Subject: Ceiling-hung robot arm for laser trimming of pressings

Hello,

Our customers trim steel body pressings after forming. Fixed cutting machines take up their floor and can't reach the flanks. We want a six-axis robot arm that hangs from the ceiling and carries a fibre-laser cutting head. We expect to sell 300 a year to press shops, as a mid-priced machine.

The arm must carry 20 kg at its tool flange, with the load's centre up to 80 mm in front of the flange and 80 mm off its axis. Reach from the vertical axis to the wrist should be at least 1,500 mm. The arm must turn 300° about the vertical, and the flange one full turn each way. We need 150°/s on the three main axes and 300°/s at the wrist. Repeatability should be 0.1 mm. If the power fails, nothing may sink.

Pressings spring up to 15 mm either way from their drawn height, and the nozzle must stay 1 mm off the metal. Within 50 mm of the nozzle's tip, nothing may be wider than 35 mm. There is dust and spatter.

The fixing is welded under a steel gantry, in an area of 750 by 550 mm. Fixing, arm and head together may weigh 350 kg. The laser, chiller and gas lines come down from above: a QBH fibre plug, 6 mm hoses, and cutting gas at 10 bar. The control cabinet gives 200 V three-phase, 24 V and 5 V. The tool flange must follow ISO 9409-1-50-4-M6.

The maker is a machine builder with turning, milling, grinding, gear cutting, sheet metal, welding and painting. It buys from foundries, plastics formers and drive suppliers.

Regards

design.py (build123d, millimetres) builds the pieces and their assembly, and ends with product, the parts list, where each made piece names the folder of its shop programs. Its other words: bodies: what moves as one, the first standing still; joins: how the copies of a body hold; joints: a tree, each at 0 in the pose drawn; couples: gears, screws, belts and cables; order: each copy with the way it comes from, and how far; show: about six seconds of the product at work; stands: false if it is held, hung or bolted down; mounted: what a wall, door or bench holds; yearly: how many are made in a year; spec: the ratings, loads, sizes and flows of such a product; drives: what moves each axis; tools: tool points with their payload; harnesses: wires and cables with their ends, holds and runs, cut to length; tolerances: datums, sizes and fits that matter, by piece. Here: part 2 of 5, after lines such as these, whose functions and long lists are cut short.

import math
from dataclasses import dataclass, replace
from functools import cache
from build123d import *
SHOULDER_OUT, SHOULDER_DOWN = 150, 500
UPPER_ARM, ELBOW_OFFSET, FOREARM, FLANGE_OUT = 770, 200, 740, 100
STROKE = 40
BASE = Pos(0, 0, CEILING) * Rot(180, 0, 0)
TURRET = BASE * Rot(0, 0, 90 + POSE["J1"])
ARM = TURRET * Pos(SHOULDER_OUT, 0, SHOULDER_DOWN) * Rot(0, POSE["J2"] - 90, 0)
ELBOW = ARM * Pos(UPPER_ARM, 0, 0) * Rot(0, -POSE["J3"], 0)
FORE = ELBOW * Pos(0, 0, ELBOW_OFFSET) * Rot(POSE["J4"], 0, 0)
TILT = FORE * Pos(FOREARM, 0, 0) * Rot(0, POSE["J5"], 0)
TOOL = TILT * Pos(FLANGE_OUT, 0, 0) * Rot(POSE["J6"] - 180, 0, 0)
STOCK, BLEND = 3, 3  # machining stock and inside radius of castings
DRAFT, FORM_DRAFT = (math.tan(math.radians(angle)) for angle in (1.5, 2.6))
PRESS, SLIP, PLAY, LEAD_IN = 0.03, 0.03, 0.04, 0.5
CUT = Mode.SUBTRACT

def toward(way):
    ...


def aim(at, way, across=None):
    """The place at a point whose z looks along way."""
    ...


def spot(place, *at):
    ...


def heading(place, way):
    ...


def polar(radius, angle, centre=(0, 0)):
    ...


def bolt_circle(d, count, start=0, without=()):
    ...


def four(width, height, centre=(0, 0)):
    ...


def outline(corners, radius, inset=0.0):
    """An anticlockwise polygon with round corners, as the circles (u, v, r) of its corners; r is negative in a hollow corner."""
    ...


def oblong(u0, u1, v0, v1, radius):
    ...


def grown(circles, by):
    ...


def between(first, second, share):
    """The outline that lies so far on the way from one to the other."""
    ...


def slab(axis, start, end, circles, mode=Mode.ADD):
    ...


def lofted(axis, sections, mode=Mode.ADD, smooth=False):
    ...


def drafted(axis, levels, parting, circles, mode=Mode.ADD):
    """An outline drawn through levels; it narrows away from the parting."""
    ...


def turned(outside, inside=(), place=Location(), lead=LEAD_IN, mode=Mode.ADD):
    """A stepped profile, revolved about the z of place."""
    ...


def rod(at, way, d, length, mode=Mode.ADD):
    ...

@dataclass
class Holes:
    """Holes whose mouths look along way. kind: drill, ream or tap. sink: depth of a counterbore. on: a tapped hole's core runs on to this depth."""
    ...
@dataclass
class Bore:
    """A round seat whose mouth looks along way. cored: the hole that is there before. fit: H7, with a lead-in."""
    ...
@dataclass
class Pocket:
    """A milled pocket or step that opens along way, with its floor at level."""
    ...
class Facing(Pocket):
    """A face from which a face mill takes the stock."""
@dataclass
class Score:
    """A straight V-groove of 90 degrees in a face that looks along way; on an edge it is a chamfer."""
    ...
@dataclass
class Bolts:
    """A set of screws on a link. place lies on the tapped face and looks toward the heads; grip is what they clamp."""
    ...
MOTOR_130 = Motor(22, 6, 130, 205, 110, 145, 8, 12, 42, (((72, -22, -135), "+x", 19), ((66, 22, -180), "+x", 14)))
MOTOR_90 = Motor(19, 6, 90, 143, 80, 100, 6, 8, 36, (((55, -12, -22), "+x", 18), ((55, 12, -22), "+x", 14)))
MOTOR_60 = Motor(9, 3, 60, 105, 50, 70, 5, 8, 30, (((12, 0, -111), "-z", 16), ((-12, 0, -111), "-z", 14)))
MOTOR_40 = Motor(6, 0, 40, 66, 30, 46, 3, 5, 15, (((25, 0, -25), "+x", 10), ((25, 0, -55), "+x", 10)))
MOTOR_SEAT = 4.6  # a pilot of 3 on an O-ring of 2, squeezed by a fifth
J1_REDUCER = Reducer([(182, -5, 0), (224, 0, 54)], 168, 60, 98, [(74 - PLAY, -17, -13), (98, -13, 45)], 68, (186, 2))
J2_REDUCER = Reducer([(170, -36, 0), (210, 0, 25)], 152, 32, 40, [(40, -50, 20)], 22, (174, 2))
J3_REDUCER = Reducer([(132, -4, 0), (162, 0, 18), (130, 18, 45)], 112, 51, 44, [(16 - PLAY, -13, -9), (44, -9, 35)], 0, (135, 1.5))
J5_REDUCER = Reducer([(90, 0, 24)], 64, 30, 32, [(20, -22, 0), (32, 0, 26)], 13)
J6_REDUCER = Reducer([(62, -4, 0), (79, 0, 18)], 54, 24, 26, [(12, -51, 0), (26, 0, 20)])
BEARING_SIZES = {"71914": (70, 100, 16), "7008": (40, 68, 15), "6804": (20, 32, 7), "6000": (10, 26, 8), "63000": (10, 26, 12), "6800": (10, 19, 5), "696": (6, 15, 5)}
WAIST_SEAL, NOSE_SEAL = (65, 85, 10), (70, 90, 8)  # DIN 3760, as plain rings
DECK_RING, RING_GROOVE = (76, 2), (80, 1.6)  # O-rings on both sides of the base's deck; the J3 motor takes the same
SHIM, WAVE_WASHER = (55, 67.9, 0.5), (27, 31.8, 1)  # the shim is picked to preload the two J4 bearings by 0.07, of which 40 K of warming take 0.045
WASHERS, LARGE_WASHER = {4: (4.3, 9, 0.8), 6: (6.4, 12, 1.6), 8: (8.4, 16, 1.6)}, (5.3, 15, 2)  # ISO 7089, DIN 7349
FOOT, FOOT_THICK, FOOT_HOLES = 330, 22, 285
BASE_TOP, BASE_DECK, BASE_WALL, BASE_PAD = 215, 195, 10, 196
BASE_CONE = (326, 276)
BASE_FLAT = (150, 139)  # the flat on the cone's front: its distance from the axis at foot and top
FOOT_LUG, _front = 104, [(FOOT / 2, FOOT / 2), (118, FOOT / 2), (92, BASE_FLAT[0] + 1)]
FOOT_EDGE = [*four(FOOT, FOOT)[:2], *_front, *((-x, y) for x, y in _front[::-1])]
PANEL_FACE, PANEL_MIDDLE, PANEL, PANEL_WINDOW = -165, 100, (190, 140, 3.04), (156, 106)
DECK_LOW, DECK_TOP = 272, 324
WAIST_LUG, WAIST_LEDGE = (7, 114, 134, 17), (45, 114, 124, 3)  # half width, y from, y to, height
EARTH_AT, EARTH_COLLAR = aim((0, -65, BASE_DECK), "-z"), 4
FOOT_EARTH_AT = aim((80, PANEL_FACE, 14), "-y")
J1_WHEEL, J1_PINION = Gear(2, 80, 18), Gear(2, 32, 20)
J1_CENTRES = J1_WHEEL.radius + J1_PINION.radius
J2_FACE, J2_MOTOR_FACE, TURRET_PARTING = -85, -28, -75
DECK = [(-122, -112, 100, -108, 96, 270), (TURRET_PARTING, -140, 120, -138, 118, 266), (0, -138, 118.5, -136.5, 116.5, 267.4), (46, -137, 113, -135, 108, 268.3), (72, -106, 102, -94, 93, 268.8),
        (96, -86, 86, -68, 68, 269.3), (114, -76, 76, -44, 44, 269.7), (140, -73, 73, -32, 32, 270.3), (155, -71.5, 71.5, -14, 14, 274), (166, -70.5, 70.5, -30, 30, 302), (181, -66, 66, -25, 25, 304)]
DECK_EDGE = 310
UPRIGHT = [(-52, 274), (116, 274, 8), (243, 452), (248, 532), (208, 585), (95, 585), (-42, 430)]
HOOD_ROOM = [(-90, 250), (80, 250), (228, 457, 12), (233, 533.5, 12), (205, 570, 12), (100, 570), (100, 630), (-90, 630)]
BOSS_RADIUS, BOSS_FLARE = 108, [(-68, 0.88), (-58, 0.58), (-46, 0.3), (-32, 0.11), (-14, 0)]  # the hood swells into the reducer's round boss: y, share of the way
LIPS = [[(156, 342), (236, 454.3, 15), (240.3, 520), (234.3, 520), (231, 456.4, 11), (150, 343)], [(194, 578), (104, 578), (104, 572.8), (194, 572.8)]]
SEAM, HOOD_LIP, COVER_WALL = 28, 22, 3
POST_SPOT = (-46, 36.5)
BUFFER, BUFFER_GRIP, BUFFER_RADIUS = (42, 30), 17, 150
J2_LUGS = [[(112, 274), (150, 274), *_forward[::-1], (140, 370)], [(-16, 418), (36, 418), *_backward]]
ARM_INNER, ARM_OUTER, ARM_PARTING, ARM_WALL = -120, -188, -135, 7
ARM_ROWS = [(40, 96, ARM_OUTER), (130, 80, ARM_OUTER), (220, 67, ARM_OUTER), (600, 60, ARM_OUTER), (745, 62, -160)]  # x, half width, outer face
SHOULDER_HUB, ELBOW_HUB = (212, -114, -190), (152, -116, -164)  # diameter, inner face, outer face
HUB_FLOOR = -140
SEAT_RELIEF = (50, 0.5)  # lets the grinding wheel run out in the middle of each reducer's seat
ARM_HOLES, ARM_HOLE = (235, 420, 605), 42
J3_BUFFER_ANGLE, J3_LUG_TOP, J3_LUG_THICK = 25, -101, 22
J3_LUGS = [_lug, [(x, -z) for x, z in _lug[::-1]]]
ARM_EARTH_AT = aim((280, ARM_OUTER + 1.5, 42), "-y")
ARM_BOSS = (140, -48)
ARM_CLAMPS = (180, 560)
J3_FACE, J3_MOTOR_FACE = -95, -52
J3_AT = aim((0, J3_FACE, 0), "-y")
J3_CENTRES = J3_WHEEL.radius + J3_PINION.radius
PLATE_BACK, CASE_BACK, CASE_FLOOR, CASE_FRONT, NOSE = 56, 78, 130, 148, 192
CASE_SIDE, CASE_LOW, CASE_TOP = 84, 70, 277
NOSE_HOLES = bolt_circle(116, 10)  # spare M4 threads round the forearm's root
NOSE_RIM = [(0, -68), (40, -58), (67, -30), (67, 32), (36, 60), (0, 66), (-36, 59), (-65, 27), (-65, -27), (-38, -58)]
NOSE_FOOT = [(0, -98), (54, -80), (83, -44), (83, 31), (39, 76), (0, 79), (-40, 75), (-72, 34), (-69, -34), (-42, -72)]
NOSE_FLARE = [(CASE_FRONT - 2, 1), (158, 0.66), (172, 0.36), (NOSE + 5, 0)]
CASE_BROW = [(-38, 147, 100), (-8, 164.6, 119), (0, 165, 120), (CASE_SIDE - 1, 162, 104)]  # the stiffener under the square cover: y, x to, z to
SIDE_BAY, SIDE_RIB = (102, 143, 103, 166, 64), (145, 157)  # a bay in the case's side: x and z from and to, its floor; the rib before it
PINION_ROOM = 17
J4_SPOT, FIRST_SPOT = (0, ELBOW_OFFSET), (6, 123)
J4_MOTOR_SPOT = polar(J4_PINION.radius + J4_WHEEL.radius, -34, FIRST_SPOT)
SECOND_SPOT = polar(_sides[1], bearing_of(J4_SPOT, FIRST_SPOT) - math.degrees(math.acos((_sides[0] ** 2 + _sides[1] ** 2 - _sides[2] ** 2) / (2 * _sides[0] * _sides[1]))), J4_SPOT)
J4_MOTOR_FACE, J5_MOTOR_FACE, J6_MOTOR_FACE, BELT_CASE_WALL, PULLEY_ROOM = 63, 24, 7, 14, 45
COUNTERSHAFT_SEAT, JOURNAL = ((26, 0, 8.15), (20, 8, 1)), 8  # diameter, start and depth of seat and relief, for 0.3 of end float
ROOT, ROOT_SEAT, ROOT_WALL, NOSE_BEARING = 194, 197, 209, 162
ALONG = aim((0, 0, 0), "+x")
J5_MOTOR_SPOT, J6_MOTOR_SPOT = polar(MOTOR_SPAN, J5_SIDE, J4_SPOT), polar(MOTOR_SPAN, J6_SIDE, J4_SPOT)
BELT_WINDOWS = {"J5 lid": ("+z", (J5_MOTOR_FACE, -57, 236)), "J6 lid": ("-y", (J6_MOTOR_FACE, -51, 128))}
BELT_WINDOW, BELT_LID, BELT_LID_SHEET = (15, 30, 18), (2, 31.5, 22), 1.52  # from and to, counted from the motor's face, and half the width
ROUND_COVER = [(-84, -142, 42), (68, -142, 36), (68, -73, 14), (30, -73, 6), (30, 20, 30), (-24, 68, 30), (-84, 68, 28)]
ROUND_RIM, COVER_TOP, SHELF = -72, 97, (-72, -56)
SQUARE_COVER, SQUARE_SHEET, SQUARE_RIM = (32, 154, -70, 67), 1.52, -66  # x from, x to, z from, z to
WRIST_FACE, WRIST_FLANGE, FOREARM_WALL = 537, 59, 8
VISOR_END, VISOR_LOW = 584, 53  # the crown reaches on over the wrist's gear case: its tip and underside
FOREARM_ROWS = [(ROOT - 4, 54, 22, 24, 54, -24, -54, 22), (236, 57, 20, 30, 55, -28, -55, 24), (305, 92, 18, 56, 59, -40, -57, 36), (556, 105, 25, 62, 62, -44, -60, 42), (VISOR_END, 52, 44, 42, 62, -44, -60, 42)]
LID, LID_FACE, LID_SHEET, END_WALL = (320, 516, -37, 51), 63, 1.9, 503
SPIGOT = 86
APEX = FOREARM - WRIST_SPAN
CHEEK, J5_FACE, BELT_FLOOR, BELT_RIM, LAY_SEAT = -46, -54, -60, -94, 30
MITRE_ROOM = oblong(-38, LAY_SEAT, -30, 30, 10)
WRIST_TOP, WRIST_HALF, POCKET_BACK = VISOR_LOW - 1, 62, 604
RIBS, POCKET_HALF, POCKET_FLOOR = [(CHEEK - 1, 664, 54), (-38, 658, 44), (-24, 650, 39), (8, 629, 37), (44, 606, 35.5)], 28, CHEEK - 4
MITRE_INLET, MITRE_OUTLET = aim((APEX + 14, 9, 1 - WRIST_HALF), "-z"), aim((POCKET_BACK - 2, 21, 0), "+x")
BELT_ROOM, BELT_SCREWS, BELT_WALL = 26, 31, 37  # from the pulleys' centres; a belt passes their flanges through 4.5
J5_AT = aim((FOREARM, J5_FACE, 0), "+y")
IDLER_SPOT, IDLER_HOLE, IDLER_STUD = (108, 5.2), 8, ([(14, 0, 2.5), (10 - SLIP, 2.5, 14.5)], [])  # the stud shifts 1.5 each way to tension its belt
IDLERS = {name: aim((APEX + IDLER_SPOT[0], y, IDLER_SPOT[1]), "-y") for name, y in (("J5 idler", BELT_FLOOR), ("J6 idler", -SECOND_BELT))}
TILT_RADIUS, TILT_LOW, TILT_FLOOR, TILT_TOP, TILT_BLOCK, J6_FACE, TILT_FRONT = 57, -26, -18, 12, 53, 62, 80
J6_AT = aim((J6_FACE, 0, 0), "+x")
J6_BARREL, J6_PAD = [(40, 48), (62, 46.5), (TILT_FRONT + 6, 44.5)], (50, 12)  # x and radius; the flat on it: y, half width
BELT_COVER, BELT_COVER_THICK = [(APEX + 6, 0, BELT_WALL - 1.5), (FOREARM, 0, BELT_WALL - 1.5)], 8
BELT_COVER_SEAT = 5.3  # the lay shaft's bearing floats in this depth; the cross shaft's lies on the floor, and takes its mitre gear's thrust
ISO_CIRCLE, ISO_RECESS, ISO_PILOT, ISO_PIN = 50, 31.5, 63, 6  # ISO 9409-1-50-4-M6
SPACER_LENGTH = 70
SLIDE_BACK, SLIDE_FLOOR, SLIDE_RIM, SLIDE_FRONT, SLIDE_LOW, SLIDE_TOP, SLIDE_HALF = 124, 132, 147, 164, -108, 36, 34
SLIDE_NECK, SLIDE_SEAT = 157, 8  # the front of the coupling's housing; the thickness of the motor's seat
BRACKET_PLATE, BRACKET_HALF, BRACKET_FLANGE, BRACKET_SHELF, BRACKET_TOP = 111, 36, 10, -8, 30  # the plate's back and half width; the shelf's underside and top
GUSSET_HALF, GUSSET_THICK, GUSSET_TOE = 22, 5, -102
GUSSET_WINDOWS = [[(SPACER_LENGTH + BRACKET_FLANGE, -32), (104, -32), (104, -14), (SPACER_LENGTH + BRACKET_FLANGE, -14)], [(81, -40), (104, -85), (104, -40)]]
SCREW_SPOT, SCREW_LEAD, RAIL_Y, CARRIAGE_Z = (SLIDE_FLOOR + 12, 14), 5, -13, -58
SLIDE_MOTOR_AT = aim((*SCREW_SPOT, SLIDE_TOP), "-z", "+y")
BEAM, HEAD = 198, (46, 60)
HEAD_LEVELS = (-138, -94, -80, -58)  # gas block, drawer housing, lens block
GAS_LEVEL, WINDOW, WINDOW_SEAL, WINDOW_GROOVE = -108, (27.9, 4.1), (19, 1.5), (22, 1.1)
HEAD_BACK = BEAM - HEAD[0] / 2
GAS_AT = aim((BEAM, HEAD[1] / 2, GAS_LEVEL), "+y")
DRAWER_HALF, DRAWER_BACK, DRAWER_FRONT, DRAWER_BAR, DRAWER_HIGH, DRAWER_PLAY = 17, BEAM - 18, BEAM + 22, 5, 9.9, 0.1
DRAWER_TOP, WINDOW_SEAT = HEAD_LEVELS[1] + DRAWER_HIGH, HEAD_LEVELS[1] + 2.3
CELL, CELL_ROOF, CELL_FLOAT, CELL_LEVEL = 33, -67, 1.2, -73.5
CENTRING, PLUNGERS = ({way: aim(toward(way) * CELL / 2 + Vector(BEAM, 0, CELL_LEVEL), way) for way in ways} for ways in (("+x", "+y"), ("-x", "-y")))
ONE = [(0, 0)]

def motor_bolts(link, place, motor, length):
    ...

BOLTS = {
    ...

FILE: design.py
    "lid": Bolts(FORE, Pos(0, 0, LID_FACE), [(x, y) for x in (LID[0] + 8, (LID[0] + LID[1]) / 2, LID[1] - 8) for y in (LID[2] + 8, LID[3] - 8)], 4, 8, LID_SHEET, head="Button"),
    "forearm clip": Bolts(FORE, aim((529, 45, LID_FACE), "+z", (1, -0.35, 0)), ONE, 6, 12, 2),
    "wrist": Bolts(FORE, aim((WRIST_FACE, 0, 0), "+x"), four(46, 100, (9, 0)), 8, 80, WRIST_FLANGE + WASHERS[8][2]),
    "J5 case": Bolts(FORE, J5_AT, bolt_circle(80, 12, without=[150, 180, 210]), 4, 30, 22, 2),
    "sleeve keepers": Bolts(FORE, aim((APEX, BELT_FLOOR, 0), "-y"), [(0, -19), (0, 19)], 4, 8, 0, head="Button"),
    "J5 idler": Bolts(FORE, IDLERS["J5 idler"] * Rot(180, 0, 0), ONE, 5, 20, POCKET_FLOOR - BELT_FLOOR + LARGE_WASHER[2]),
    "J6 idler": Bolts(FORE, IDLERS["J5 idler"] * Pos(0, 0, IDLER_STUD[0][-1][2]), ONE, 5, 25, 17.5 + LARGE_WASHER[2], head="Button"),
    "wrist outlet": Bolts(FORE, MITRE_OUTLET, ONE, 6, 8, 0),
    "belt cover": Bolts(FORE, aim((0, BELT_RIM, 0), "-y"), [(x, z) for x in (APEX + 6, APEX + 89, FOREARM) for z in (-BELT_SCREWS, BELT_SCREWS)], 4, 16, BELT_COVER_THICK),
    "J5 output": Bolts(TILT, aim((0, J5_FACE + J5_REDUCER.height, 0), "+y"), bolt_circle(52, 8, without=[0]), 5, 16, 6),
    "wrist cover": Bolts(TILT, aim((0, TILT_TOP, 0), "+y"), [*(polar(48, a) for a in range(100, 261, 40)), *four(15, 94, (37, 0))], 5, 12, 4, 4),
    "J6 case": Bolts(TILT, J6_AT, bolt_circle(71, 8, 22.5), 3, 20, 14, 4),
    "blanking screw": Bolts(TILT, aim((68, J6_PAD[0], 0), "+y"), ONE, 5, 6, 0),  # in a spare thread for a hose holder
    "tilt outlet": Bolts(TILT, Rot(0, -20, 0) * aim((-56.8, -9, 0), "-x"), ONE, 6, 8, 0),
    "J6 output": Bolts(TOOL, aim((-14, 0, 0), "+x"), bolt_circle(44, 8, 22.5), 4, 16, 9, 5),
    "spacer": Bolts(TOOL, ALONG, bolt_circle(ISO_CIRCLE, 4, 45), 6, 40, 33, SPACER_LENGTH - 33),
    "gusset": Bolts(TOOL, aim((SPACER_LENGTH, 0, 0), "+x"), bolt_circle(44, 4), 6, 20, BRACKET_FLANGE - 1, SLIDE_BACK - SPACER_LENGTH - BRACKET_FLANGE + 1),
    "tool clip": Bolts(TOOL, Pos(114, -15, BRACKET_TOP) * Rot(0, 0, -155), ONE, 6, 12, 2),
    "slide": Bolts(TOOL, aim((SLIDE_BACK, 0, 0), "+x"), [(20, -16), (4, -50), (20, -90)], 4, 10, 3.5, 4.5),
    "rail": Bolts(TOOL, aim((SLIDE_FLOOR, RAIL_Y, CARRIAGE_Z), "+x"), [(0, z) for z in (-37.5, -12.5, 12.5, 37.5)], 3, 8, 3.5, 4.5),
    "slide end": Bolts(TOOL, aim((SLIDE_BACK + 4, 0, SLIDE_LOW), "-z"), [(0, -26), (0, 0), (0, 26)], 3, 16, 8),
    "oil holes": Bolts(TOOL, aim((137, -SLIDE_HALF, 0), "-y"), [(0, -12), (0, -102)], 3, 6, 0),
    "slide motor": motor_bolts(TOOL, SLIDE_MOTOR_AT, MOTOR_40, 10),
    "carriage": Bolts(TOOL, aim((SLIDE_FLOOR + 13, RAIL_Y, CARRIAGE_Z), "+x"), four(20, 15), 3, 20, 17, HEAD_BACK - SLIDE_FLOOR - 30),
    "head": Bolts(TOOL, aim((HEAD_BACK, 0, -127), "-x"), four(44, 10), 4, 16, 8, 4.5),
    "head stack": Bolts(TOOL, Pos(BEAM, 0, HEAD_LEVELS[1]), four(22, 50), 4, 35, 27, 9),
    "drawer": Bolts(TOOL, aim((DRAWER_FRONT, 0, HEAD_LEVELS[1] + 5), "+x"), [(-24, 0), (24, 0)], 3, 10, DRAWER_BAR, head="Knurled"),
    "preamplifier": Bolts(TOOL, aim((BEAM + 11, -HEAD[1] / 2, -66), "-y"), [(-8, 0), (8, 0)], 3, 8, 3),
}


def tapped(*names):
    return [BOLTS[name].tapped() for name in names]


def clear(*names):
    return [BOLTS[name].clear() for name in names]


# Grease nipples: link, place, length of the passage. An outlet screw or the drain plug is taken out while greasing.
NIPPLES = [(TURRET, aim((-30, DECK[0][0], 292), "-y"), 42), (TURRET, aim((SHOULDER_OUT - 76, J2_MOTOR_FACE + STOCK, SHOULDER_DOWN - 15), "+y"), 22),
           (ELBOW, aim((98, CASE_SIDE, 200), "+y"), 24), (ELBOW, aim((122, CASE_SIDE, 218), "+y"), 26), (ELBOW, Rot(0, 15, 0) * aim((-80.8, -82, 0), "-x"), 18),
           (FORE, MITRE_INLET, 36), (TILT, aim((20, -9, -56.5), "-z"), 32)]  # the two wrist rooms are baths of fluid grease, NLGI 00
OUTLETS = {"J1 outlet": 42, "J2 outlet": 22, "J3 outlet": 18, "wrist outlet": 12, "tilt outlet": 24}
PLUG_AT, PLUG_BOSS = aim((150, CASE_SIDE + 2, 215), "+y"), 28
PLATE_PINS, COVER_PINS = [(73, 160), (-78, 232)], [(APEX + 35, -BELT_SCREWS), (FOREARM - 30, BELT_SCREWS)]
ROOT_PIN, WRIST_PIN, GUSSET_PIN = (ROOT_SEAT, *polar(27, 22.5)), (WRIST_FACE, 9, 53), (SPACER_LENGTH, *polar(26, 22.5))
TILT_PINS = [(35, TILT_TOP, z) for z in (-28, 28)]
# With an axis at zero, a gauge with two pins enters a hole on each side of it: link, place
ZERO_MARKS = {
    "J1": [(BASE, aim((0, 133.6, 224), "+y")), (TURRET, aim((119.5, 0, 282), "+x"))],
    "J2": [(TURRET, aim((SHOULDER_OUT + 107.8, -80, SHOULDER_DOWN), "+x")), (ARM, aim((0, -122, -105.5), "-z"))],
    "J3": [(ARM, Pos(UPPER_ARM, 0, 0) * Rot(0, -15, 0) * aim((0, -122, -75.4), "-z")), (ELBOW, Rot(0, -15, 0) * aim((0, -88, -80.8), "-z"))],
    "J4": [(ELBOW, aim((184, -66, ELBOW_OFFSET), "-y")), (FORE, aim((202, -55.3, 0), "-y"))],
    "J5": [(FORE, aim((FOREARM, -37, -50.9), "-z")), (TILT, aim((0, -20, -56.5), "-z"))],
    "J6": [(TILT, aim((74, 0, -47.2), "-z")), (TOOL, aim((-12, 0, 35), "+z"))],
}


def zero_marks(link, *axes):
    return [Holes([place.position], heading(place, "+z"), 3, 2.5) for axis in axes for on, place in ZERO_MARKS[axis] if on is link]


def passages(link):
    ports = NIPPLES + [(BOLTS[name].link, BOLTS[name].place, length) for name, length in OUTLETS.items()]
    return [Holes([place.position], heading(place, "+z"), 6, 10, "tap", on=length) for on, place, length in ports if on is link]


def belt_window(way, at, depth=17):
    (x, y, z), (start, end, half) = at, BELT_WINDOW
    level, middle = (z - depth, y) if way == "+z" else (y + depth, z)
    return Pocket(way, level, depth, oblong(x + start, x + end, middle - half, middle + half, 5))


# ---------------------------------------------------------------- what is machined on each housing
FOOT_CUTS = [Facing("-z", 0, STOCK, oblong(-168, 168, -168, 168, 0)), BOLTS["foot"].counterbores()]
BASE_CUTS = [
    Bore((0, 0, BASE_DECK - STOCK), "-z", 170, STOCK, cored=54),
    Bore((0, 0, BASE_TOP + STOCK), "+z", BASE_PAD + 6, STOCK, cored=54),
    Bore((0, 0, BASE_TOP), "+z", J1_REDUCER.output, 3, cored=54, fit=True),
    Bore((0, 0, BASE_TOP - 3), "+z", WAIST_SEAL[0] + 0.1, 18, cored=54),
    Bore((0, 0, BASE_TOP - 3), "+z", *RING_GROOVE, cored=54), Bore((0, 0, BASE_DECK), "-z", *RING_GROOVE, cored=54),
    Holes([EARTH_AT.position], "-z", 5, 10, "tap"), BOLTS["tube"].tapped(17), BOLTS["bracket"].tapped(17),
]
BASE_HOLES = [BOLTS["foot"].from_behind(), BOLTS["J1 output"].from_behind(), *tapped("panel"), Holes([FOOT_EARTH_AT.position], "-y", 5, 10, "tap"), *zero_marks(BASE, "J1")]
TURRET_CUTS = [
    Facing("-z", DECK_LOW, 8, oblong(-145, 150, -125, 150, 0)),
    Bore((0, 0, DECK_LOW), "-z", J1_REDUCER.pilot, 32, cored=172, fit=True),
    Bore((0, 0, DECK_LOW + 32), "-z", J1_REDUCER.pilot - 2, 3, cored=60),
    Bore((0, 0, DECK_LOW + 35), "-z", WAIST_SEAL[1], WAIST_SEAL[2], cored=60, fit=True),
    Bore((0, 0, DECK_LOW + 45), "-z", 70, 16, cored=60),
    Pocket("+z", DECK_TOP, 8, oblong(-70, 70, 26, 195, 10)),
    Pocket("+z", DECK_TOP, 8, oblong(-152, -63, -110, -60, 10)),
    Bore((0, J1_CENTRES, DECK_TOP), "+z", MOTOR_130.pilot, MOTOR_SEAT, fit=True),
    Bore((0, J1_CENTRES, DECK_TOP - 4), "+z", J1_PINION.tip + 4, 40),
    Bore((SHOULDER_OUT, J2_FACE - STOCK, SHOULDER_DOWN), "-y", 220, STOCK, cored=150),
    Bore((SHOULDER_OUT, J2_FACE, SHOULDER_DOWN), "-y", J2_REDUCER.pilot, 40, cored=100, fit=True),
    Pocket("+y", J2_MOTOR_FACE, STOCK, outline(four(132, 132, (SHOULDER_OUT, SHOULDER_DOWN)), 19)),
    Bore((SHOULDER_OUT, J2_MOTOR_FACE, SHOULDER_DOWN), "+y", MOTOR_130.pilot, MOTOR_SEAT, cored=100, fit=True),
    *tapped("J1 case", "J1 stop", "J2 case"),
]
DECK_SCREWS, UPRIGHT_SCREWS = [polar(105, angle) for angle in (42, 138, 195)], [(-26, 365), (108, 358), (48, 418)]  # they hold the casting on the mill
TURRET_FIXING = [Holes([(*p, DECK_LOW - 6) for p in DECK_SCREWS], "-z", 8, 66, through=True), Holes([(x, J2_FACE + 3, z) for x, z in UPRIGHT_SCREWS], "-y", 8, 57, through=True)]
POST_HOLE = Holes([(*POST_SPOT, DECK_TOP)], "+z", 8, 11, "tap")
TURRET_HOLES = [*tapped("J1 motor", "J2 motor", "waist clamp", "deck clamp"), *(BOLTS[f"shoulder cover {k}"].tapped(9) for k in (1, 2, 4)),
                POST_HOLE, *passages(TURRET), *zero_marks(TURRET, "J1", "J2")]
ARM_CUTS = [
    Bore((0, SHOULDER_HUB[1] + STOCK, 0), "+y", SHOULDER_HUB[0] + 2, STOCK),
    Bore((0, SHOULDER_HUB[1], 0), "+y", J2_REDUCER.output, 3, fit=True),
    Bore((0, SHOULDER_HUB[1] - 3, 0), "+y", *SEAT_RELIEF),
    Bore((BUFFER_RADIUS, ARM_INNER + 5, 0), "+y", 48, 3),
    Bore((0, HUB_FLOOR - STOCK, 0), "-y", 146, STOCK),
    Bore(spot(ARM_EARTH_AT, 0, 0, 2), "-y", 16, 2),
    Bore((UPPER_ARM, ELBOW_HUB[1] + STOCK, 0), "+y", ELBOW_HUB[0] + 2, STOCK),
    Bore((UPPER_ARM, ELBOW_HUB[1], 0), "+y", 134, 27),
    Bore((UPPER_ARM, ELBOW_HUB[1] - 27, 0), "+y", J3_REDUCER.output, 3, fit=True),
    Bore((UPPER_ARM, ELBOW_HUB[1] - 30, 0), "+y", *SEAT_RELIEF),
    Bore((UPPER_ARM, ELBOW_HUB[2] - 5, 0), "-y", 110, 5),
]
ARM_FIXING = Holes([(x, SHOULDER_HUB[1], z) for x, z in (ARM_BOSS, (682, 30))], "+y", 8, 74, through=True)  # they hold the casting on the mill
ARM_SCREW_HOLES = [Holes(ARM_FIXING.spots[:1], "+y", 20, 10, pointed=True), *clear("J2 output", "J3 output"), *tapped("J2 buffer"), BOLTS["arm clamps"].tapped(10),
                   Holes([ARM_EARTH_AT.position], "-y", 5, 8, "tap", through=True), *zero_marks(ARM, "J2", "J3")]
GEAR_ROOM, PINION_BAY = [(*J4_SPOT, 65), (*SECOND_SPOT, 43), (*FIRST_SPOT, 43)], [(*FIRST_SPOT, 30), (*J4_MOTOR_SPOT, 15)]
ELBOW_CUTS = [
    Facing("-y", J3_FACE, STOCK, oblong(-90, 160, -90, 245, 0)),
    Bore((0, J3_FACE, 0), "-y", J3_REDUCER.pilot, 25, fit=True),
    Pocket("+y", J3_MOTOR_FACE, STOCK, oblong(J3_CENTRES - 48, J3_CENTRES + 48, -48, 48, 10)),
    Bore((J3_CENTRES, J3_MOTOR_FACE, 0), "+y", MOTOR_90.pilot, MOTOR_SEAT, fit=True),
    Bore((J3_CENTRES, J3_MOTOR_FACE - 4, 0), "+y", 46, 34),
    Facing("+x", NOSE, 6, oblong(-70, 90, 130, 270, 0)),
    Bore((NOSE, *J4_SPOT), "+x", NOSE_SEAL[1], NOSE_SEAL[2], cored=76, fit=True),
    Bore((NOSE - NOSE_SEAL[2], *J4_SPOT), "+x", 84, 7, cored=76),
    Holes([(NOSE, y, ELBOW_OFFSET + z) for y, z in NOSE_HOLES], "+x", 4, 6, "tap"),
    Pocket("+x", CASE_FRONT, 6, oblong(-116, -38, 84, 116, 10)),
    Pocket("-x", CASE_BACK, 7, outline([(-110, 110), (-31, 83), (-19, 58), (108, 58), (108, 292), (-110, 292)], 10)),
    Pocket("-x", CASE_FLOOR, CASE_FLOOR - CASE_BACK, GEAR_ROOM), Pocket("-x", CASE_BACK + PINION_ROOM, PINION_ROOM, PINION_BAY),
    Bore((CASE_FLOOR, *J4_SPOT), "-x", 100, NOSE_BEARING + 16 - CASE_FLOOR, cored=76, fit=True),
    *(Bore((CASE_FLOOR + deep, *at), "-x", d, depth, fit=not deep) for at in (FIRST_SPOT, SECOND_SPOT) for d, deep, depth in COUNTERSHAFT_SEAT),
    Facing("+z", CASE_TOP, 5, oblong(70, 170, -48, 48, 0)),
    Holes([(CASE_BACK, *at) for at in PLATE_PINS], "-x", 6, 10, "ream"),
    *tapped("J3 case", "motor plate"),
]
ELBOW_HOLES = [*tapped("J3 motor", "J3 buffer", "square cover", "square front", "round cover 0", "round cover 1", "round cover 6", "elbow clamp", "side clamp", "elbow clip", "top clamp"),
               Holes([PLUG_AT.position], "+y", 12, 11, "tap", on=42), *clear("pillar"), *passages(ELBOW), *zero_marks(ELBOW, "J3", "J4")]
MOTOR_PLATE_CUTS = [  # it shuts the gear room on a liquid gasket, as the wrist body and the wrist cover do
    Bore((CASE_BACK, *J4_SPOT), "+x", BEARING_SIZES["7008"][1], 12 + SHIM[2], fit=True),
    Bore((CASE_BACK - 12, *J4_SPOT), "+x", 28, 3),
    *(Bore((CASE_BACK - deep, *at), "+x", d, depth, fit=not deep) for at in (FIRST_SPOT, SECOND_SPOT) for d, deep, depth in COUNTERSHAFT_SEAT),
    Holes([(CASE_BACK, *at) for at in PLATE_PINS], "+x", 6 + SLIP, 10, "ream"),
    Bore((PLATE_BACK, *J4_SPOT), "-x", 32, 7 + WAVE_WASHER[2], fit=True),
    Pocket("-x", J4_MOTOR_FACE, J4_MOTOR_FACE - PLATE_BACK, oblong(J4_MOTOR_SPOT[0] - 32, 100, J4_MOTOR_SPOT[1] - 50, J4_MOTOR_SPOT[1] + 32, 8)),
    Bore((J4_MOTOR_FACE, *J4_MOTOR_SPOT), "-x", MOTOR_60.pilot, MOTOR_SEAT, fit=True),
    Bore((J4_MOTOR_FACE + 4, *J4_MOTOR_SPOT), "-x", 26, 11.5),
    BOLTS["motor plate"].from_behind(), BOLTS["motor plate"].counterbores(), *tapped("J4 motor", "belt case high", "belt case low"),
]
BELT_CASE_CUTS = [
    *(Pocket("+x", face + BELT_CASE_WALL, PLATE_BACK - face - BELT_CASE_WALL, [(*J4_SPOT, PULLEY_ROOM / 2), (*at, PULLEY_ROOM / 2)]) for face, at in ((J5_MOTOR_FACE, J5_MOTOR_SPOT), (J6_MOTOR_FACE, J6_MOTOR_SPOT))),
    Pocket("-x", J5_MOTOR_FACE, J5_MOTOR_FACE - J6_MOTOR_FACE, outline([(-110, 145), (-51, 145), (-51, 173, 4), (-31, 173), (-31, 252), (-110, 252)], 8)),
    *(Bore((face + deep, *at), "-x", d, depth) for face, at in ((J5_MOTOR_FACE, J5_MOTOR_SPOT), (J6_MOTOR_FACE, J6_MOTOR_SPOT)) for d, deep, depth in ((MOTOR_60.pilot + 2, 0, 4), (44, 4, 11))),
    *(belt_window(way, at) for way, at in BELT_WINDOWS.values()), *(replace(holes, on=16) for holes in tapped(*BELT_WINDOWS)),
    *clear("belt case high", "belt case low"), *tapped("J5 motor", "J6 motor"),
]
FOREARM_CUTS = [
    Facing("+z", LID_FACE, STOCK, oblong(LID[0] - 5, WRIST_FACE + 8, LID[2] - 5, LID[3] + 5, 0)),
    BOLTS["lid"].tapped(12), BOLTS["forearm clip"].tapped(),
    Facing("-x", ROOT, STOCK + 1, oblong(-60, 60, -60, 60, 0)),
    Bore((ROOT, 0, 0), "-x", 70 + PLAY, ROOT_SEAT - ROOT, cored=28, fit=True),
    BOLTS["root"].from_behind(), Holes([ROOT_PIN], "-x", 6 + SLIP, ROOT_WALL + STOCK - ROOT_SEAT, "ream", through=True),
    Pocket("+x", WRIST_FACE, STOCK + 1, oblong(-76, VISOR_LOW, -76, 76, 10)),
    Bore((WRIST_FACE, 0, 0), "+x", SPIGOT, 16, cored=74, fit=True),
    Holes([(ROOT_WALL + STOCK, *p) for p in bolt_circle(19, 8)], "+x", 50, STOCK),  # the load ring's seat
    *tapped("wrist"), Holes([WRIST_PIN], "+x", 6, 10, "ream"),
]
FOREARM_HOLES = zero_marks(FORE, "J4")
WRIST_BODY_CUTS = [
    Facing("-y", BELT_RIM, STOCK, oblong(WRIST_FACE - 12, FOREARM + 42, -42, 42, 0)),
    Pocket("-y", BELT_FLOOR, BELT_FLOOR - BELT_RIM, [(APEX, 0, BELT_ROOM), (FOREARM, 0, BELT_ROOM)]),
    Facing("-x", WRIST_FACE, 7, oblong(-100, 56, -66, 66, 0)),
    Bore((WRIST_FACE, 0, 0), "-x", SPIGOT, 4.2, fit=True),
    Pocket("-x", APEX + 30, APEX + 30 - WRIST_FACE, MITRE_ROOM),
    Bore((APEX, BELT_FLOOR, 0), "-y", 32, 14, fit=True),
    Bore((APEX, BELT_FLOOR + 14, 0), "-y", 28, 9),
    Facing("+y", WRIST_TOP, STOCK, oblong(WRIST_FACE - 8, POCKET_BACK + 2, -50, 50, 0)),
    Bore((APEX, WRIST_TOP, 0), "+y", 28, WRIST_TOP - LAY_SEAT - 12),
    Bore((APEX, LAY_SEAT + 12, 0), "+y", 19, 13 + STOCK, fit=True),
    Bore((FOREARM, -30, 0), "+y", J5_REDUCER.pilot, -30 - J5_FACE, fit=True),
    Bore((FOREARM, J5_FACE, 0), "+y", 36, 7),
    Holes([(x, BELT_RIM, z) for x, z in COVER_PINS], "-y", 4, 7, "ream"),
    BOLTS["wrist"].from_behind(), Holes([WRIST_PIN], "-x", 6 + SLIP, 10, "ream"),
    Bore(spot(MITRE_INLET, 0, 0, 2), "-z", 14, 2),
    *(Pocket(way, side * 41.5, 23, oblong(WRIST_FACE + WRIST_FLANGE, POCKET_BACK + 10, y - 13, y + 13, 5)) for way, side in (("+z", 1), ("-z", -1)) for y, _ in BOLTS["wrist"].pattern[:2]),
    *tapped("belt cover"),
]
WRIST_BODY_HOLES = [*tapped("J5 case", "sleeve keepers"), replace(BOLTS["J5 idler"].from_behind(), d=IDLER_HOLE), *passages(FORE), *zero_marks(FORE, "J5")]
TILT_CUTS = [
    Bore((0, -45, 0), "-y", 2 * TILT_BLOCK, 45 + TILT_LOW),
    Bore((0, TILT_LOW, 0), "-y", J5_REDUCER.output, 2, fit=True),
    Bore((0, TILT_LOW + 2, 0), "-y", 36, 7),
    Pocket("+y", TILT_TOP, 40, oblong(-72, TILT_BLOCK, -72, 72, 10)),
    Bore((0, TILT_TOP, 0), "+y", 70, TILT_TOP - TILT_FLOOR),
    Facing("+x", TILT_FRONT, 5, oblong(-50, 52, -58, 58, 0)),
    Bore((TILT_FRONT, 0, 0), "+x", 80, TILT_FRONT - J6_FACE),
    Bore((J6_FACE, 0, 0), "+x", J6_REDUCER.pilot, 5, fit=True),
    Holes([(J6_FACE - 5, 0, 0)], "+x", 18, 25),
    BOLTS["J5 output"].from_behind(),
    *tapped("wrist cover"), BOLTS["blanking screw"].tapped(11), Holes(TILT_PINS, "+y", 4, 7, "ream"),
]
TILT_HOLES = [replace(BOLTS["J6 case"].tapped(), on=12.5), *passages(TILT), *zero_marks(TILT, "J5", "J6")]  # the tap drill runs through the barrel's back wall
WRIST_COVER_CUTS = [
    Facing("-y", TILT_TOP, STOCK, oblong(-60, 58, -60, 60, 0)),
    Bore((0, TILT_TOP, 0), "-y", 19, 5, fit=True),
    Bore((0, TILT_TOP + 5, 0), "-y", 15, 1),
    Pocket("-y", TILT_TOP + 7, 7, oblong(11, 30, -15, 15, 4)),
    Pocket("-y", TILT_TOP + 1.5, 1.5, oblong(5, 16, -8, 8, 4)),  # clears the mitre gear's toes
    *clear("wrist cover"), Holes(TILT_PINS, "-y", 4 + SLIP, 7, "ream"),
]

BELT_COVER_CUTS = [
    *(Bore((x, BELT_RIM - deep, 0), "+y", d, depth, fit=not deep) for x in (APEX, FOREARM) for d, deep, depth in ((19, 0, BELT_COVER_SEAT), (15, 5, 1))),
    Holes([(x, BELT_RIM, z) for x, z in COVER_PINS], "+y", 4 + SLIP, BELT_COVER_THICK, "ream", through=True),
    BOLTS["belt cover"].from_behind(), Bore((APEX + IDLER_SPOT[0], BELT_RIM, IDLER_SPOT[1]), "+y", 22, 4),
]
TOOL_BRACKET_CUTS = [
    *(Pocket(way, side * GUSSET_HALF, BRACKET_HALF - GUSSET_HALF, oblong(SPACER_LENGTH - 12, BRACKET_PLATE, GUSSET_TOE - 12, BRACKET_SHELF, 5)) for way, side in (("+y", 1), ("-y", -1))),
    *(Pocket(way, side * -1, GUSSET_HALF + 1, outline(GUSSET_WINDOWS[0], 5)) for way, side in (("+y", 1), ("-y", -1))),
    *(Pocket(way, side * (GUSSET_HALF - GUSSET_THICK - 1), GUSSET_THICK + 1, outline(GUSSET_WINDOWS[1], 3.5)) for way, side in (("+y", 1), ("-y", -1))),
    Pocket("-x", BRACKET_PLATE, BRACKET_PLATE - SPACER_LENGTH, oblong(GUSSET_THICK - GUSSET_HALF, GUSSET_HALF - GUSSET_THICK, GUSSET_TOE - 12, -30, 8)),
    Bore((SPACER_LENGTH, 0, 0), "-x", ISO_RECESS, 5, fit=True), Holes([GUSSET_PIN], "-x", 4 + SLIP, 7, "ream"),
    *clear("gusset"), *tapped("slide", "tool clip"),
]
SLIDE_BODY_CUTS = [
    Pocket("+x", SLIDE_NECK, SLIDE_FRONT - SLIDE_NECK, oblong(-46, 46, SLIDE_LOW - 12, SLIDE_TOP - SLIDE_SEAT, 10)),
    Pocket("+x", SLIDE_RIM, SLIDE_NECK - SLIDE_RIM, oblong(-46, 46, SLIDE_LOW - 12, 0, 10)),
    Pocket("+x", SLIDE_RIM, SLIDE_FRONT - SLIDE_RIM, oblong(-46, SCREW_SPOT[1] - MOTOR_40.square / 2, -20, SLIDE_TOP + 12, 10)),
    Pocket("+x", SLIDE_FLOOR, SLIDE_RIM - SLIDE_FLOOR, oblong(-30, 30, SLIDE_LOW - 12, 0, 5)),
    Bore((*SCREW_SPOT, SLIDE_TOP), "+z", MOTOR_40.pilot, 4, fit=True),
    Bore((*SCREW_SPOT, SLIDE_TOP - 4), "+z", 20, 24),
    Bore((*SCREW_SPOT, 8), "+z", 15, 5, fit=True),
    Bore((*SCREW_SPOT, 3), "+z", 12, 4),
    Holes([(SLIDE_NECK, SCREW_SPOT[1], z) for z in (14, 24)], "+x", 5, 4),
    *clear("slide"), BOLTS["rail"].tapped(8), *tapped("slide end"), BOLTS["oil holes"].tapped(4),
    replace(BOLTS["slide motor"].tapped(), on=SLIDE_SEAT + 1),  # the tap drill runs through the motor's seat
]
SLIDE_END_CUTS = [Bore((*SCREW_SPOT, SLIDE_LOW), "+z", 15, 5, fit=True), Bore((*SCREW_SPOT, SLIDE_LOW - 5), "+z", 12, 1), BOLTS["slide end"].from_behind()]
SLIDE_END_EDGE = [(SLIDE_BACK, -SLIDE_HALF), (SLIDE_RIM, -SLIDE_HALF), (SLIDE_RIM, -12, 10), (SLIDE_NECK - 2, 4), (SLIDE_NECK - 2, 21), (SLIDE_RIM - 4, SLIDE_HALF), (SLIDE_BACK, SLIDE_HALF)]
# The carrier's apron and skirts cover the slide's channel, with a gap of 0.5.
CARRIAGE = (SLIDE_FLOOR + 2, HEAD_BACK, HEAD_LEVELS[0], SLIDE_TOP - SLIDE_SEAT - STROKE / 2 - 2, SLIDE_HALF)  # x from, x to, z from, z to, half width
APRON, SADDLE, SADDLE_HALF = (SLIDE_NECK + 0.5, 161), (CARRIAGE_Z - 16, CARRIAGE_Z + 16), 28
SKIRT, SKIRT_HALF, SKIRT_LOW, SKIRT_TOP = SLIDE_RIM + 0.5, 30.5, -104, -STROKE / 2 - 2
CARRIAGE_CUTS = [
    *(Pocket("-x", SKIRT, SKIRT - CARRIAGE[0], oblong(*area, 10)) for area in (
        (-46, 46, CARRIAGE[2] - 12, SADDLE[0]), (-46, 46, SADDLE[1], CARRIAGE[3] + 12), (SADDLE_HALF, 50, SADDLE[0] - 12, SADDLE[1] + 12), (-50, -SADDLE_HALF, SADDLE[0] - 12, SADDLE[1] + 12))),
    *(Pocket("-x", APRON[0], APRON[0] - SKIRT, oblong(*area, 5)) for area in (
        (-SKIRT_HALF, SKIRT_HALF, CARRIAGE[2] - 12, SADDLE[0]), (-SKIRT_HALF, SKIRT_HALF, SADDLE[1], SKIRT_TOP + 12), (-46, 46, SKIRT_TOP, CARRIAGE[3] + 12))),
    Pocket("-x", HEAD_BACK - 12.5, HEAD_BACK - 12.5 - SKIRT, oblong(-46, 46, CARRIAGE[2] - 12, SKIRT_LOW, 10)),
    Pocket("-x", SLIDE_FLOOR + 13, 11, oblong(-42, 3, CARRIAGE_Z - 30, CARRIAGE_Z + 30, 10)),
    Pocket("+x", APRON[1], HEAD_BACK - APRON[1], oblong(-46, 46, SADDLE[1], CARRIAGE[3] + 12, 10)),
    Holes([(HEAD_BACK, 0, CELL_LEVEL)], "+x", 7, 7.5),  # clears a spring plunger
    Holes([(*SCREW_SPOT, SADDLE[1])], "+z", 14, 10, "tap", on=33, fine=1),
    *clear("carriage", "head"),
]
GAS_BLOCK_CUTS = [
    Holes([(BEAM, 0, HEAD_LEVELS[0])], "-z", 24, 10, "tap", fine=1),
    Bore((BEAM, 0, HEAD_LEVELS[1]), "+z", *WINDOW_GROOVE),
    Bore((BEAM, 0, HEAD_LEVELS[1] - WINDOW_GROOVE[1]), "+z", 18, 34),
    *(Score("-y", (HEAD_BACK - 2, -HEAD[1] / 2, z), (HEAD_BACK + HEAD[0] + 2, -HEAD[1] / 2, z), 0.8) for z in (GAS_LEVEL - 9, GAS_LEVEL + 9)),
    Holes([GAS_AT.position], "+y", 8, 8, "tap", on=24),
    *tapped("head", "head stack"),
]
DRAWER_HOUSING_CUTS = [
    Pocket("-z", DRAWER_TOP + DRAWER_PLAY, DRAWER_HIGH + DRAWER_PLAY, oblong(DRAWER_BACK - 0.5, DRAWER_FRONT + 12, -DRAWER_HALF - DRAWER_PLAY, DRAWER_HALF + DRAWER_PLAY, 5)),
    Pocket("-z", DRAWER_TOP + DRAWER_PLAY, DRAWER_HIGH + DRAWER_PLAY, oblong(DRAWER_FRONT - 3.5, DRAWER_FRONT + 6, -DRAWER_HALF - 3.5, DRAWER_HALF + 3.5, 3)),
    Bore((BEAM, 0, DRAWER_TOP), "-z", 18, 5),
    replace(BOLTS["head stack"].from_behind(), depth=14), *tapped("drawer"),
]
WINDOW_PLATE_CUTS = [
    Holes([(BEAM, 0, DRAWER_TOP)], "+z", 30, 4, "tap", fine=1),
    Bore((BEAM, 0, DRAWER_TOP), "+z", WINDOW[0] + 0.2, DRAWER_TOP - WINDOW_SEAT),
    Bore((BEAM, 0, WINDOW_SEAT), "+z", *WINDOW_GROOVE),
    Bore((BEAM, 0, WINDOW_SEAT - 1), "+z", 18, 2),
    Score("-z", (DRAWER_BACK, -DRAWER_HALF, HEAD_LEVELS[1]), (DRAWER_BACK, DRAWER_HALF, HEAD_LEVELS[1]), 1),  # leads it over the O-ring
    *clear("drawer"),
]
LENS_BLOCK_CUTS = [
    Holes([(BEAM, 0, HEAD_LEVELS[3])], "+z", 30, 11, "tap", fine=1),
    Bore((BEAM, 0, HEAD_LEVELS[2]), "-z", CELL + 2 * CELL_FLOAT, CELL_ROOF - HEAD_LEVELS[2]),
    *(Holes([toward(way) * width / 2 + Vector(BEAM, 0, CELL_LEVEL)], way, 5, (width - CELL + 1) / 2, "tap", fine=0.5 * (way in CENTRING)) for way, width in zip((*CENTRING, *PLUNGERS), HEAD * 2)),
    replace(BOLTS["head stack"].clear(), depth=HEAD_LEVELS[3] - HEAD_LEVELS[2]), *tapped("preamplifier"),
]


# ---------------------------------------------------------------- castings, as poured
@cache
def base_skin():
    with BuildPart() as skin:
        turned([(BASE_CONE[0], FOOT_THICK, BASE_TOP, BASE_CONE[1])], lead=0)
        fillet(skin.edges().sort_by(Axis.Z)[-1], 12)
        slab("x", -100, 100, outline([(BASE_FLAT[0], FOOT_THICK), (180, FOOT_THICK), (180, BASE_TOP), (BASE_FLAT[1], BASE_TOP)], 0), CUT)
        drafted("z", (-STOCK, FOOT_THICK), -STOCK, outline(FOOT_EDGE, 20))
        for x in (-FOOT_LUG, FOOT_LUG):
            drafted("z", (FOOT_THICK, FOOT_THICK + 16), FOOT_THICK, oblong(x - 10, x + 10, 105, 136, 3))
        lofted("z", [(z, oblong(-half, half, PANEL_FACE, -60, 6)) for z, half in ((-STOCK, 104), (176, 99))])
        fillet([edge for edge in skin.edges(Select.NEW) if edge.center().Z > 0], BLEND)
        turned([(BASE_PAD + 2, BASE_TOP, BASE_TOP + STOCK, BASE_PAD - 4)], lead=0)
        for half, start, end, high in (WAIST_LEDGE, WAIST_LUG):
            drafted("z", (BASE_TOP - 8, BASE_TOP + high), BASE_TOP - 8, oblong(-half, half, start, end, 2))
    return skin.part


@cache
def base_room():
    """The core: the inside of the cone, the cable way and the connector window."""
    with BuildPart() as room:
        turned([(BASE_CONE[0] - 4 * BASE_WALL - 4, -30, BASE_DECK - STOCK, BASE_CONE[1] - 2 * BASE_WALL)], lead=0)
        fillet(room.edges().sort_by(Axis.Z)[-1], 20)
        rod((0, 0, 100), "+z", 56, 145)
        slab("y", PANEL_FACE - 30, -70, oblong(-PANEL_WINDOW[0] / 2, PANEL_WINDOW[0] / 2, PANEL_MIDDLE - PANEL_WINDOW[1] / 2, PANEL_MIDDLE + PANEL_WINDOW[1] / 2, 10))
    return room.part


def deck_section(y, x0, x1, face0, face1, face):
    top = DECK_TOP + 7.5 - abs(y - TURRET_PARTING) * 0.02
    edge = DECK_EDGE + abs(y - TURRET_PARTING) * 0.02
    return outline([(face0, face), (face1, face), (x1, edge), (x1, top), (x0, top), (x0, edge)], 4)


@cache
def turret_skin():
    shoulder, hood = aim((SHOULDER_OUT, 0, SHOULDER_DOWN), "+y"), outline(UPRIGHT, 25)
    boss = [*hood[:2], *[(SHOULDER_OUT, SHOULDER_DOWN, BOSS_RADIUS)] * 4, hood[6]]
    rows = [(J2_FACE + 3, 0.96), (TURRET_PARTING, 0.96), *BOSS_FLARE, (SEAM, 0)]
    with BuildPart() as skin:
        lofted("y", [(y, grown(between(hood, boss, share), -abs(y - TURRET_PARTING) * DRAFT)) for y, share in rows])
        lofted("y", [(y, grown(outline(HOOD_ROOM, 4), (y - TURRET_PARTING) * DRAFT)) for y in (J2_MOTOR_FACE + STOCK, SEAM + 1)], CUT)
        lofted("y", [(y, deck_section(y, *sizes)) for y, *sizes in DECK])
        for lip in LIPS:
            drafted("y", (SEAM, SEAM + HOOD_LIP), SEAM, outline(lip, 2))
        turned([(211, J2_FACE - STOCK, J2_FACE + 4, 212)], place=shoulder, lead=0)
        for lug in J2_LUGS:
            drafted("y", (-112, TURRET_PARTING), TURRET_PARTING, outline(lug, 5))
        turned([(164, J2_FACE - STOCK, J2_FACE + 37, 160), (104, J2_FACE + 37, J2_MOTOR_FACE + STOCK, 102)], place=shoulder, lead=0, mode=CUT)
    return skin.part


@cache
def turret_room():
    with BuildPart() as room:
        turned([(174, DECK_LOW - 50, DECK_LOW + 32), (62, DECK_LOW + 32, DECK_TOP + 30)], lead=0)
    return room.part


def arm_section(half, outer, inset=0):
    return outline([(outer, 3 - half), (ARM_PARTING, -half, 40), (ARM_INNER, 0.8 - half), (ARM_INNER, half - 0.8), (ARM_PARTING, half, 40), (outer, half - 3)], 11, inset)


@cache
def arm_skin():
    with BuildPart() as skin:
        lofted("x", [(x, arm_section(half, outer)) for x, half, outer in ARM_ROWS])
        for x, (d, inner, outer) in ((0, SHOULDER_HUB), (UPPER_ARM, ELBOW_HUB)):
            turned([(d - 12, outer - 2, outer + 4, d - 3), (d - 3, outer + 4, ARM_PARTING, d), (d, ARM_PARTING, inner + STOCK, d - 2)], place=aim((x, 0, 0), "+y"), lead=0)
        turned([(176, SHOULDER_HUB[2] - 2, HUB_FLOOR - STOCK, 156)], place=aim((0, 0, 0), "+y"), lead=0, mode=CUT)
        turned([(122, ARM_PARTING + 1, ELBOW_HUB[1] + STOCK, 127)], place=aim((UPPER_ARM, 0, 0), "+y"), lead=0, mode=CUT)
        for (x, z), d, top in (((BUFFER_RADIUS, 0), 44, 5), (ARM_BOSS, 30, 6)):
            turned([(d + 6, -2, top, d)], place=aim((x, ARM_INNER, z), "+y"), lead=0)
            fillet(skin.edges(Select.NEW), 2)
        for lug in J3_LUGS:
            drafted("y", (ARM_PARTING - 12, ARM_PARTING, J3_LUG_TOP), ARM_PARTING, outline(lug, 5))
        for x in ARM_CLAMPS:
            drafted("y", (SHOULDER_HUB[2], ARM_OUTER + 2), ARM_OUTER + 2, oblong(x - 16, x + 16, -36, 36, 6))
    return skin.part


@cache
def arm_room():
    with BuildPart() as room:
        lofted("x", [(x, arm_section(half, outer, ARM_WALL)) for x, half, outer in ((168, 74, ARM_OUTER), *ARM_ROWS[2:4], (688, 61, -171))])
        for x in ARM_HOLES:
            turned([(ARM_HOLE - 4, ARM_OUTER - 25, ARM_PARTING, ARM_HOLE + 1), (ARM_HOLE + 1, ARM_PARTING, ARM_INNER + 25, ARM_HOLE - 2)], place=aim((x, 0, 0), "+y"), lead=0)
    return room.part


@cache
def elbow_skin():
    back, front = CASE_BACK - 6, CASE_FRONT + 4
    with BuildPart() as skin:
        lofted("x", [(x, outline([(y, ELBOW_OFFSET + z) for y, z in between(NOSE_RIM, NOSE_FOOT, share)], 22)) for x, share in NOSE_FLARE], smooth=True)
        drafted("y", (-90, 0, 90), 0, oblong(CASE_FLOOR, NOSE + 4, CASE_LOW, CASE_TOP + 20, 4), Mode.INTERSECT)
        rows = ((J3_FACE - STOCK, 236), (-38, CASE_TOP + 2), (0, CASE_TOP + 3), (38, CASE_TOP + 2), (CASE_SIDE, 232))
        lofted("y", [(y, oblong(back + abs(y) * DRAFT, front - abs(y) * DRAFT, CASE_LOW - 2 + abs(y) * DRAFT, top, 4)) for y, top in rows])
        lofted("y", [(y, outline([(CASE_FLOOR, CASE_LOW + 1 + abs(y) * DRAFT), (x, CASE_LOW + 1 + abs(y) * DRAFT), (x, z), (CASE_FLOOR, z + 24)], 5)) for y, x, z in CASE_BROW])
        drafted("y", (0, CASE_SIDE + 3), 0, oblong(SIDE_RIB[0] - 2, SIDE_RIB[1] + 2, 86, 174, 5))
        turned([(PLUG_BOSS + 4, -16, 0, PLUG_BOSS)], place=PLUG_AT, lead=0)
        lofted("y", [(y, grown(oblong(*SIDE_BAY[:4], 10), by)) for y, by in ((SIDE_BAY[4], -7), (SIDE_BAY[4] + 1.5, -3.5), (SIDE_BAY[4] + 5, -1.5), (CASE_SIDE + 1, 0))], CUT)
        drafted("y", (J3_FACE - STOCK, J3_MOTOR_FACE + STOCK), J3_FACE, [(0, 0, 81), (66, -82, -22), (124, -44, 9), (144.2, 4, 9), (144.2, 84, 9), (92, 84, 9), (67, 69, -10)])
        drafted("y", SHELF, SHELF[1], outline(ROUND_COVER, 20, COVER_WALL + 0.9))
        turned([(J3_REDUCER.pilot - 10, -22, STOCK, J3_REDUCER.pilot - 6)], place=J3_AT, lead=0, mode=CUT)
        lofted("y", [(CASE_SIDE - 1.5, oblong(84, 148, 72, 95, 6)), (COVER_TOP - SQUARE_SHEET, oblong(85, 147, 73, 92, 6))])
    return skin.part


@cache
def elbow_room():
    with BuildPart() as room:
        slab("x", CASE_BACK - 30, CASE_FLOOR - STOCK, grown(GEAR_ROOM, -STOCK))
        slab("x", CASE_BACK - 30, CASE_BACK + PINION_ROOM - STOCK, grown(PINION_BAY, -STOCK))
        rod((CASE_BACK, *J4_SPOT), "+x", 78, 150)
    return room.part


def forearm_section(row, inset=0):
    _, crown, crown_half, shoulder, half, flank, keel, keel_half = row
    side = [(crown, crown_half), (shoulder, half), (flank, half), (keel, keel_half)]
    return outline([(crown + 3 * crown_half * DRAFT, 0, 30), *side, (keel - keel_half * DRAFT, 0, 30), *((y, -z) for y, z in side[::-1])], 7, inset)


@cache
def forearm_skin():
    notch = outline([(WRIST_FACE + 3.8, -90), (VISOR_END + 20, -90), (VISOR_END + 20, VISOR_LOW + 0.5), (WRIST_FACE + 3.8, VISOR_LOW + 0.5)], 0.4)
    with BuildPart() as skin:
        lofted("x", [(row[0], forearm_section(row)) for row in FOREARM_ROWS])
        drafted("z", (-70, 0, 70), 0, oblong(ROOT - 3.8, VISOR_END + 10, -80, 130, 4), Mode.INTERSECT)
        drafted("z", (54, LID_FACE + 2), 54, grown(oblong(LID[0], WRIST_FACE + 20, *LID[2:], 8), 0.8))
        lofted("z", [(z, grown(notch, abs(z) * DRAFT)) for z in (-70, 0, 70)], CUT)
    return skin.part


@cache
def forearm_room():
    crown = outline([(VISOR_LOW + 9, -48), (VISOR_LOW + 8, 0, 20), (VISOR_LOW + 9, 48), (94, 21), (96, 0, 20), (94, -21)][::-1], 4)
    with BuildPart() as room:
        rows = [*FOREARM_ROWS[:3], *between(FOREARM_ROWS[2:3], FOREARM_ROWS[3:4], (END_WALL - FOREARM_ROWS[2][0]) / (FOREARM_ROWS[3][0] - FOREARM_ROWS[2][0]))]
        lofted("x", [(x, forearm_section(row, FOREARM_WALL)) for x, row in zip((ROOT_WALL + 2, 240, 308, END_WALL), rows)])
        lofted("x", [(END_WALL - 2, grown(crown, -1)), (FOREARM_ROWS[3][0] - 4, crown)])
        rod((ROOT - 35, 0, 0), "+x", 30, 60)
        rod((END_WALL - 6, 0, 0), "+x", 76, 85)
        lofted("z", [(30, oblong(LID[0] + 15, LID[1] - 17, LID[2] + 15, LID[3] - 15, 12)), (85, oblong(LID[0] + 17, LID[1] - 19, LID[2] + 17, LID[3] - 17, 10))])
    return room.part


@cache
def wrist_pocket():
    with BuildPart() as pocket:
        lofted("y", [(y, grown(oblong(POCKET_BACK - 0.2, 686, -POCKET_HALF, POCKET_HALF, 7), (y - POCKET_FLOOR) * DRAFT)) for y in (POCKET_FLOOR, WRIST_TOP + 8)])
        fillet(pocket.faces().sort_by(Axis.Y)[0].edges(), BLEND)
    return pocket.part


@cache
def wrist_skin():
    back = WRIST_FACE - 6
    case = ((-62, WRIST_HALF - 6), (J5_FACE, WRIST_HALF + 2), (42, WRIST_HALF), (WRIST_TOP + 2, 44))
    with BuildPart() as skin:
        drafted("y", (-68, J5_FACE, CHEEK), J5_FACE, [(590, -51, 8), (FOREARM, 0, 52.5), (590, 51, 8)])
        lofted("y", [(y, outline([(590, -half), (end, -half + 2), (end, half - 2), (590, half)], 3)) for y, end, half in RIBS])
        lofted("y", [(y, oblong(back + abs(y - J5_FACE) * DRAFT, POCKET_BACK - abs(y - J5_FACE) * DRAFT, -half, half, 3)) for y, half in case])
        add(wrist_pocket(), mode=CUT)
        turned([(103, CHEEK - 6, -30, 101)], place=aim((FOREARM, 0, 0), "+y"), lead=0)
        drafted("y", (BELT_RIM - STOCK, J5_FACE), J5_FACE, [(APEX, 0, BELT_WALL), (FOREARM, 0, BELT_WALL)])
        drafted("y", (BELT_RIM - STOCK, BELT_FLOOR - STOCK), BELT_RIM - STOCK, [(APEX, 0, BELT_ROOM - 2.5), (FOREARM, 0, BELT_ROOM - 2.5)], CUT)
        turned([(82, J5_FACE + STOCK, -30, 84)], place=aim((FOREARM, 0, 0), "+y"), lead=0, mode=CUT)
    return skin.part


@cache
def wrist_room():
    with BuildPart() as room:
        slab("x", WRIST_FACE - 20, APEX + 30 - STOCK, grown(MITRE_ROOM, -STOCK))
    return room.part
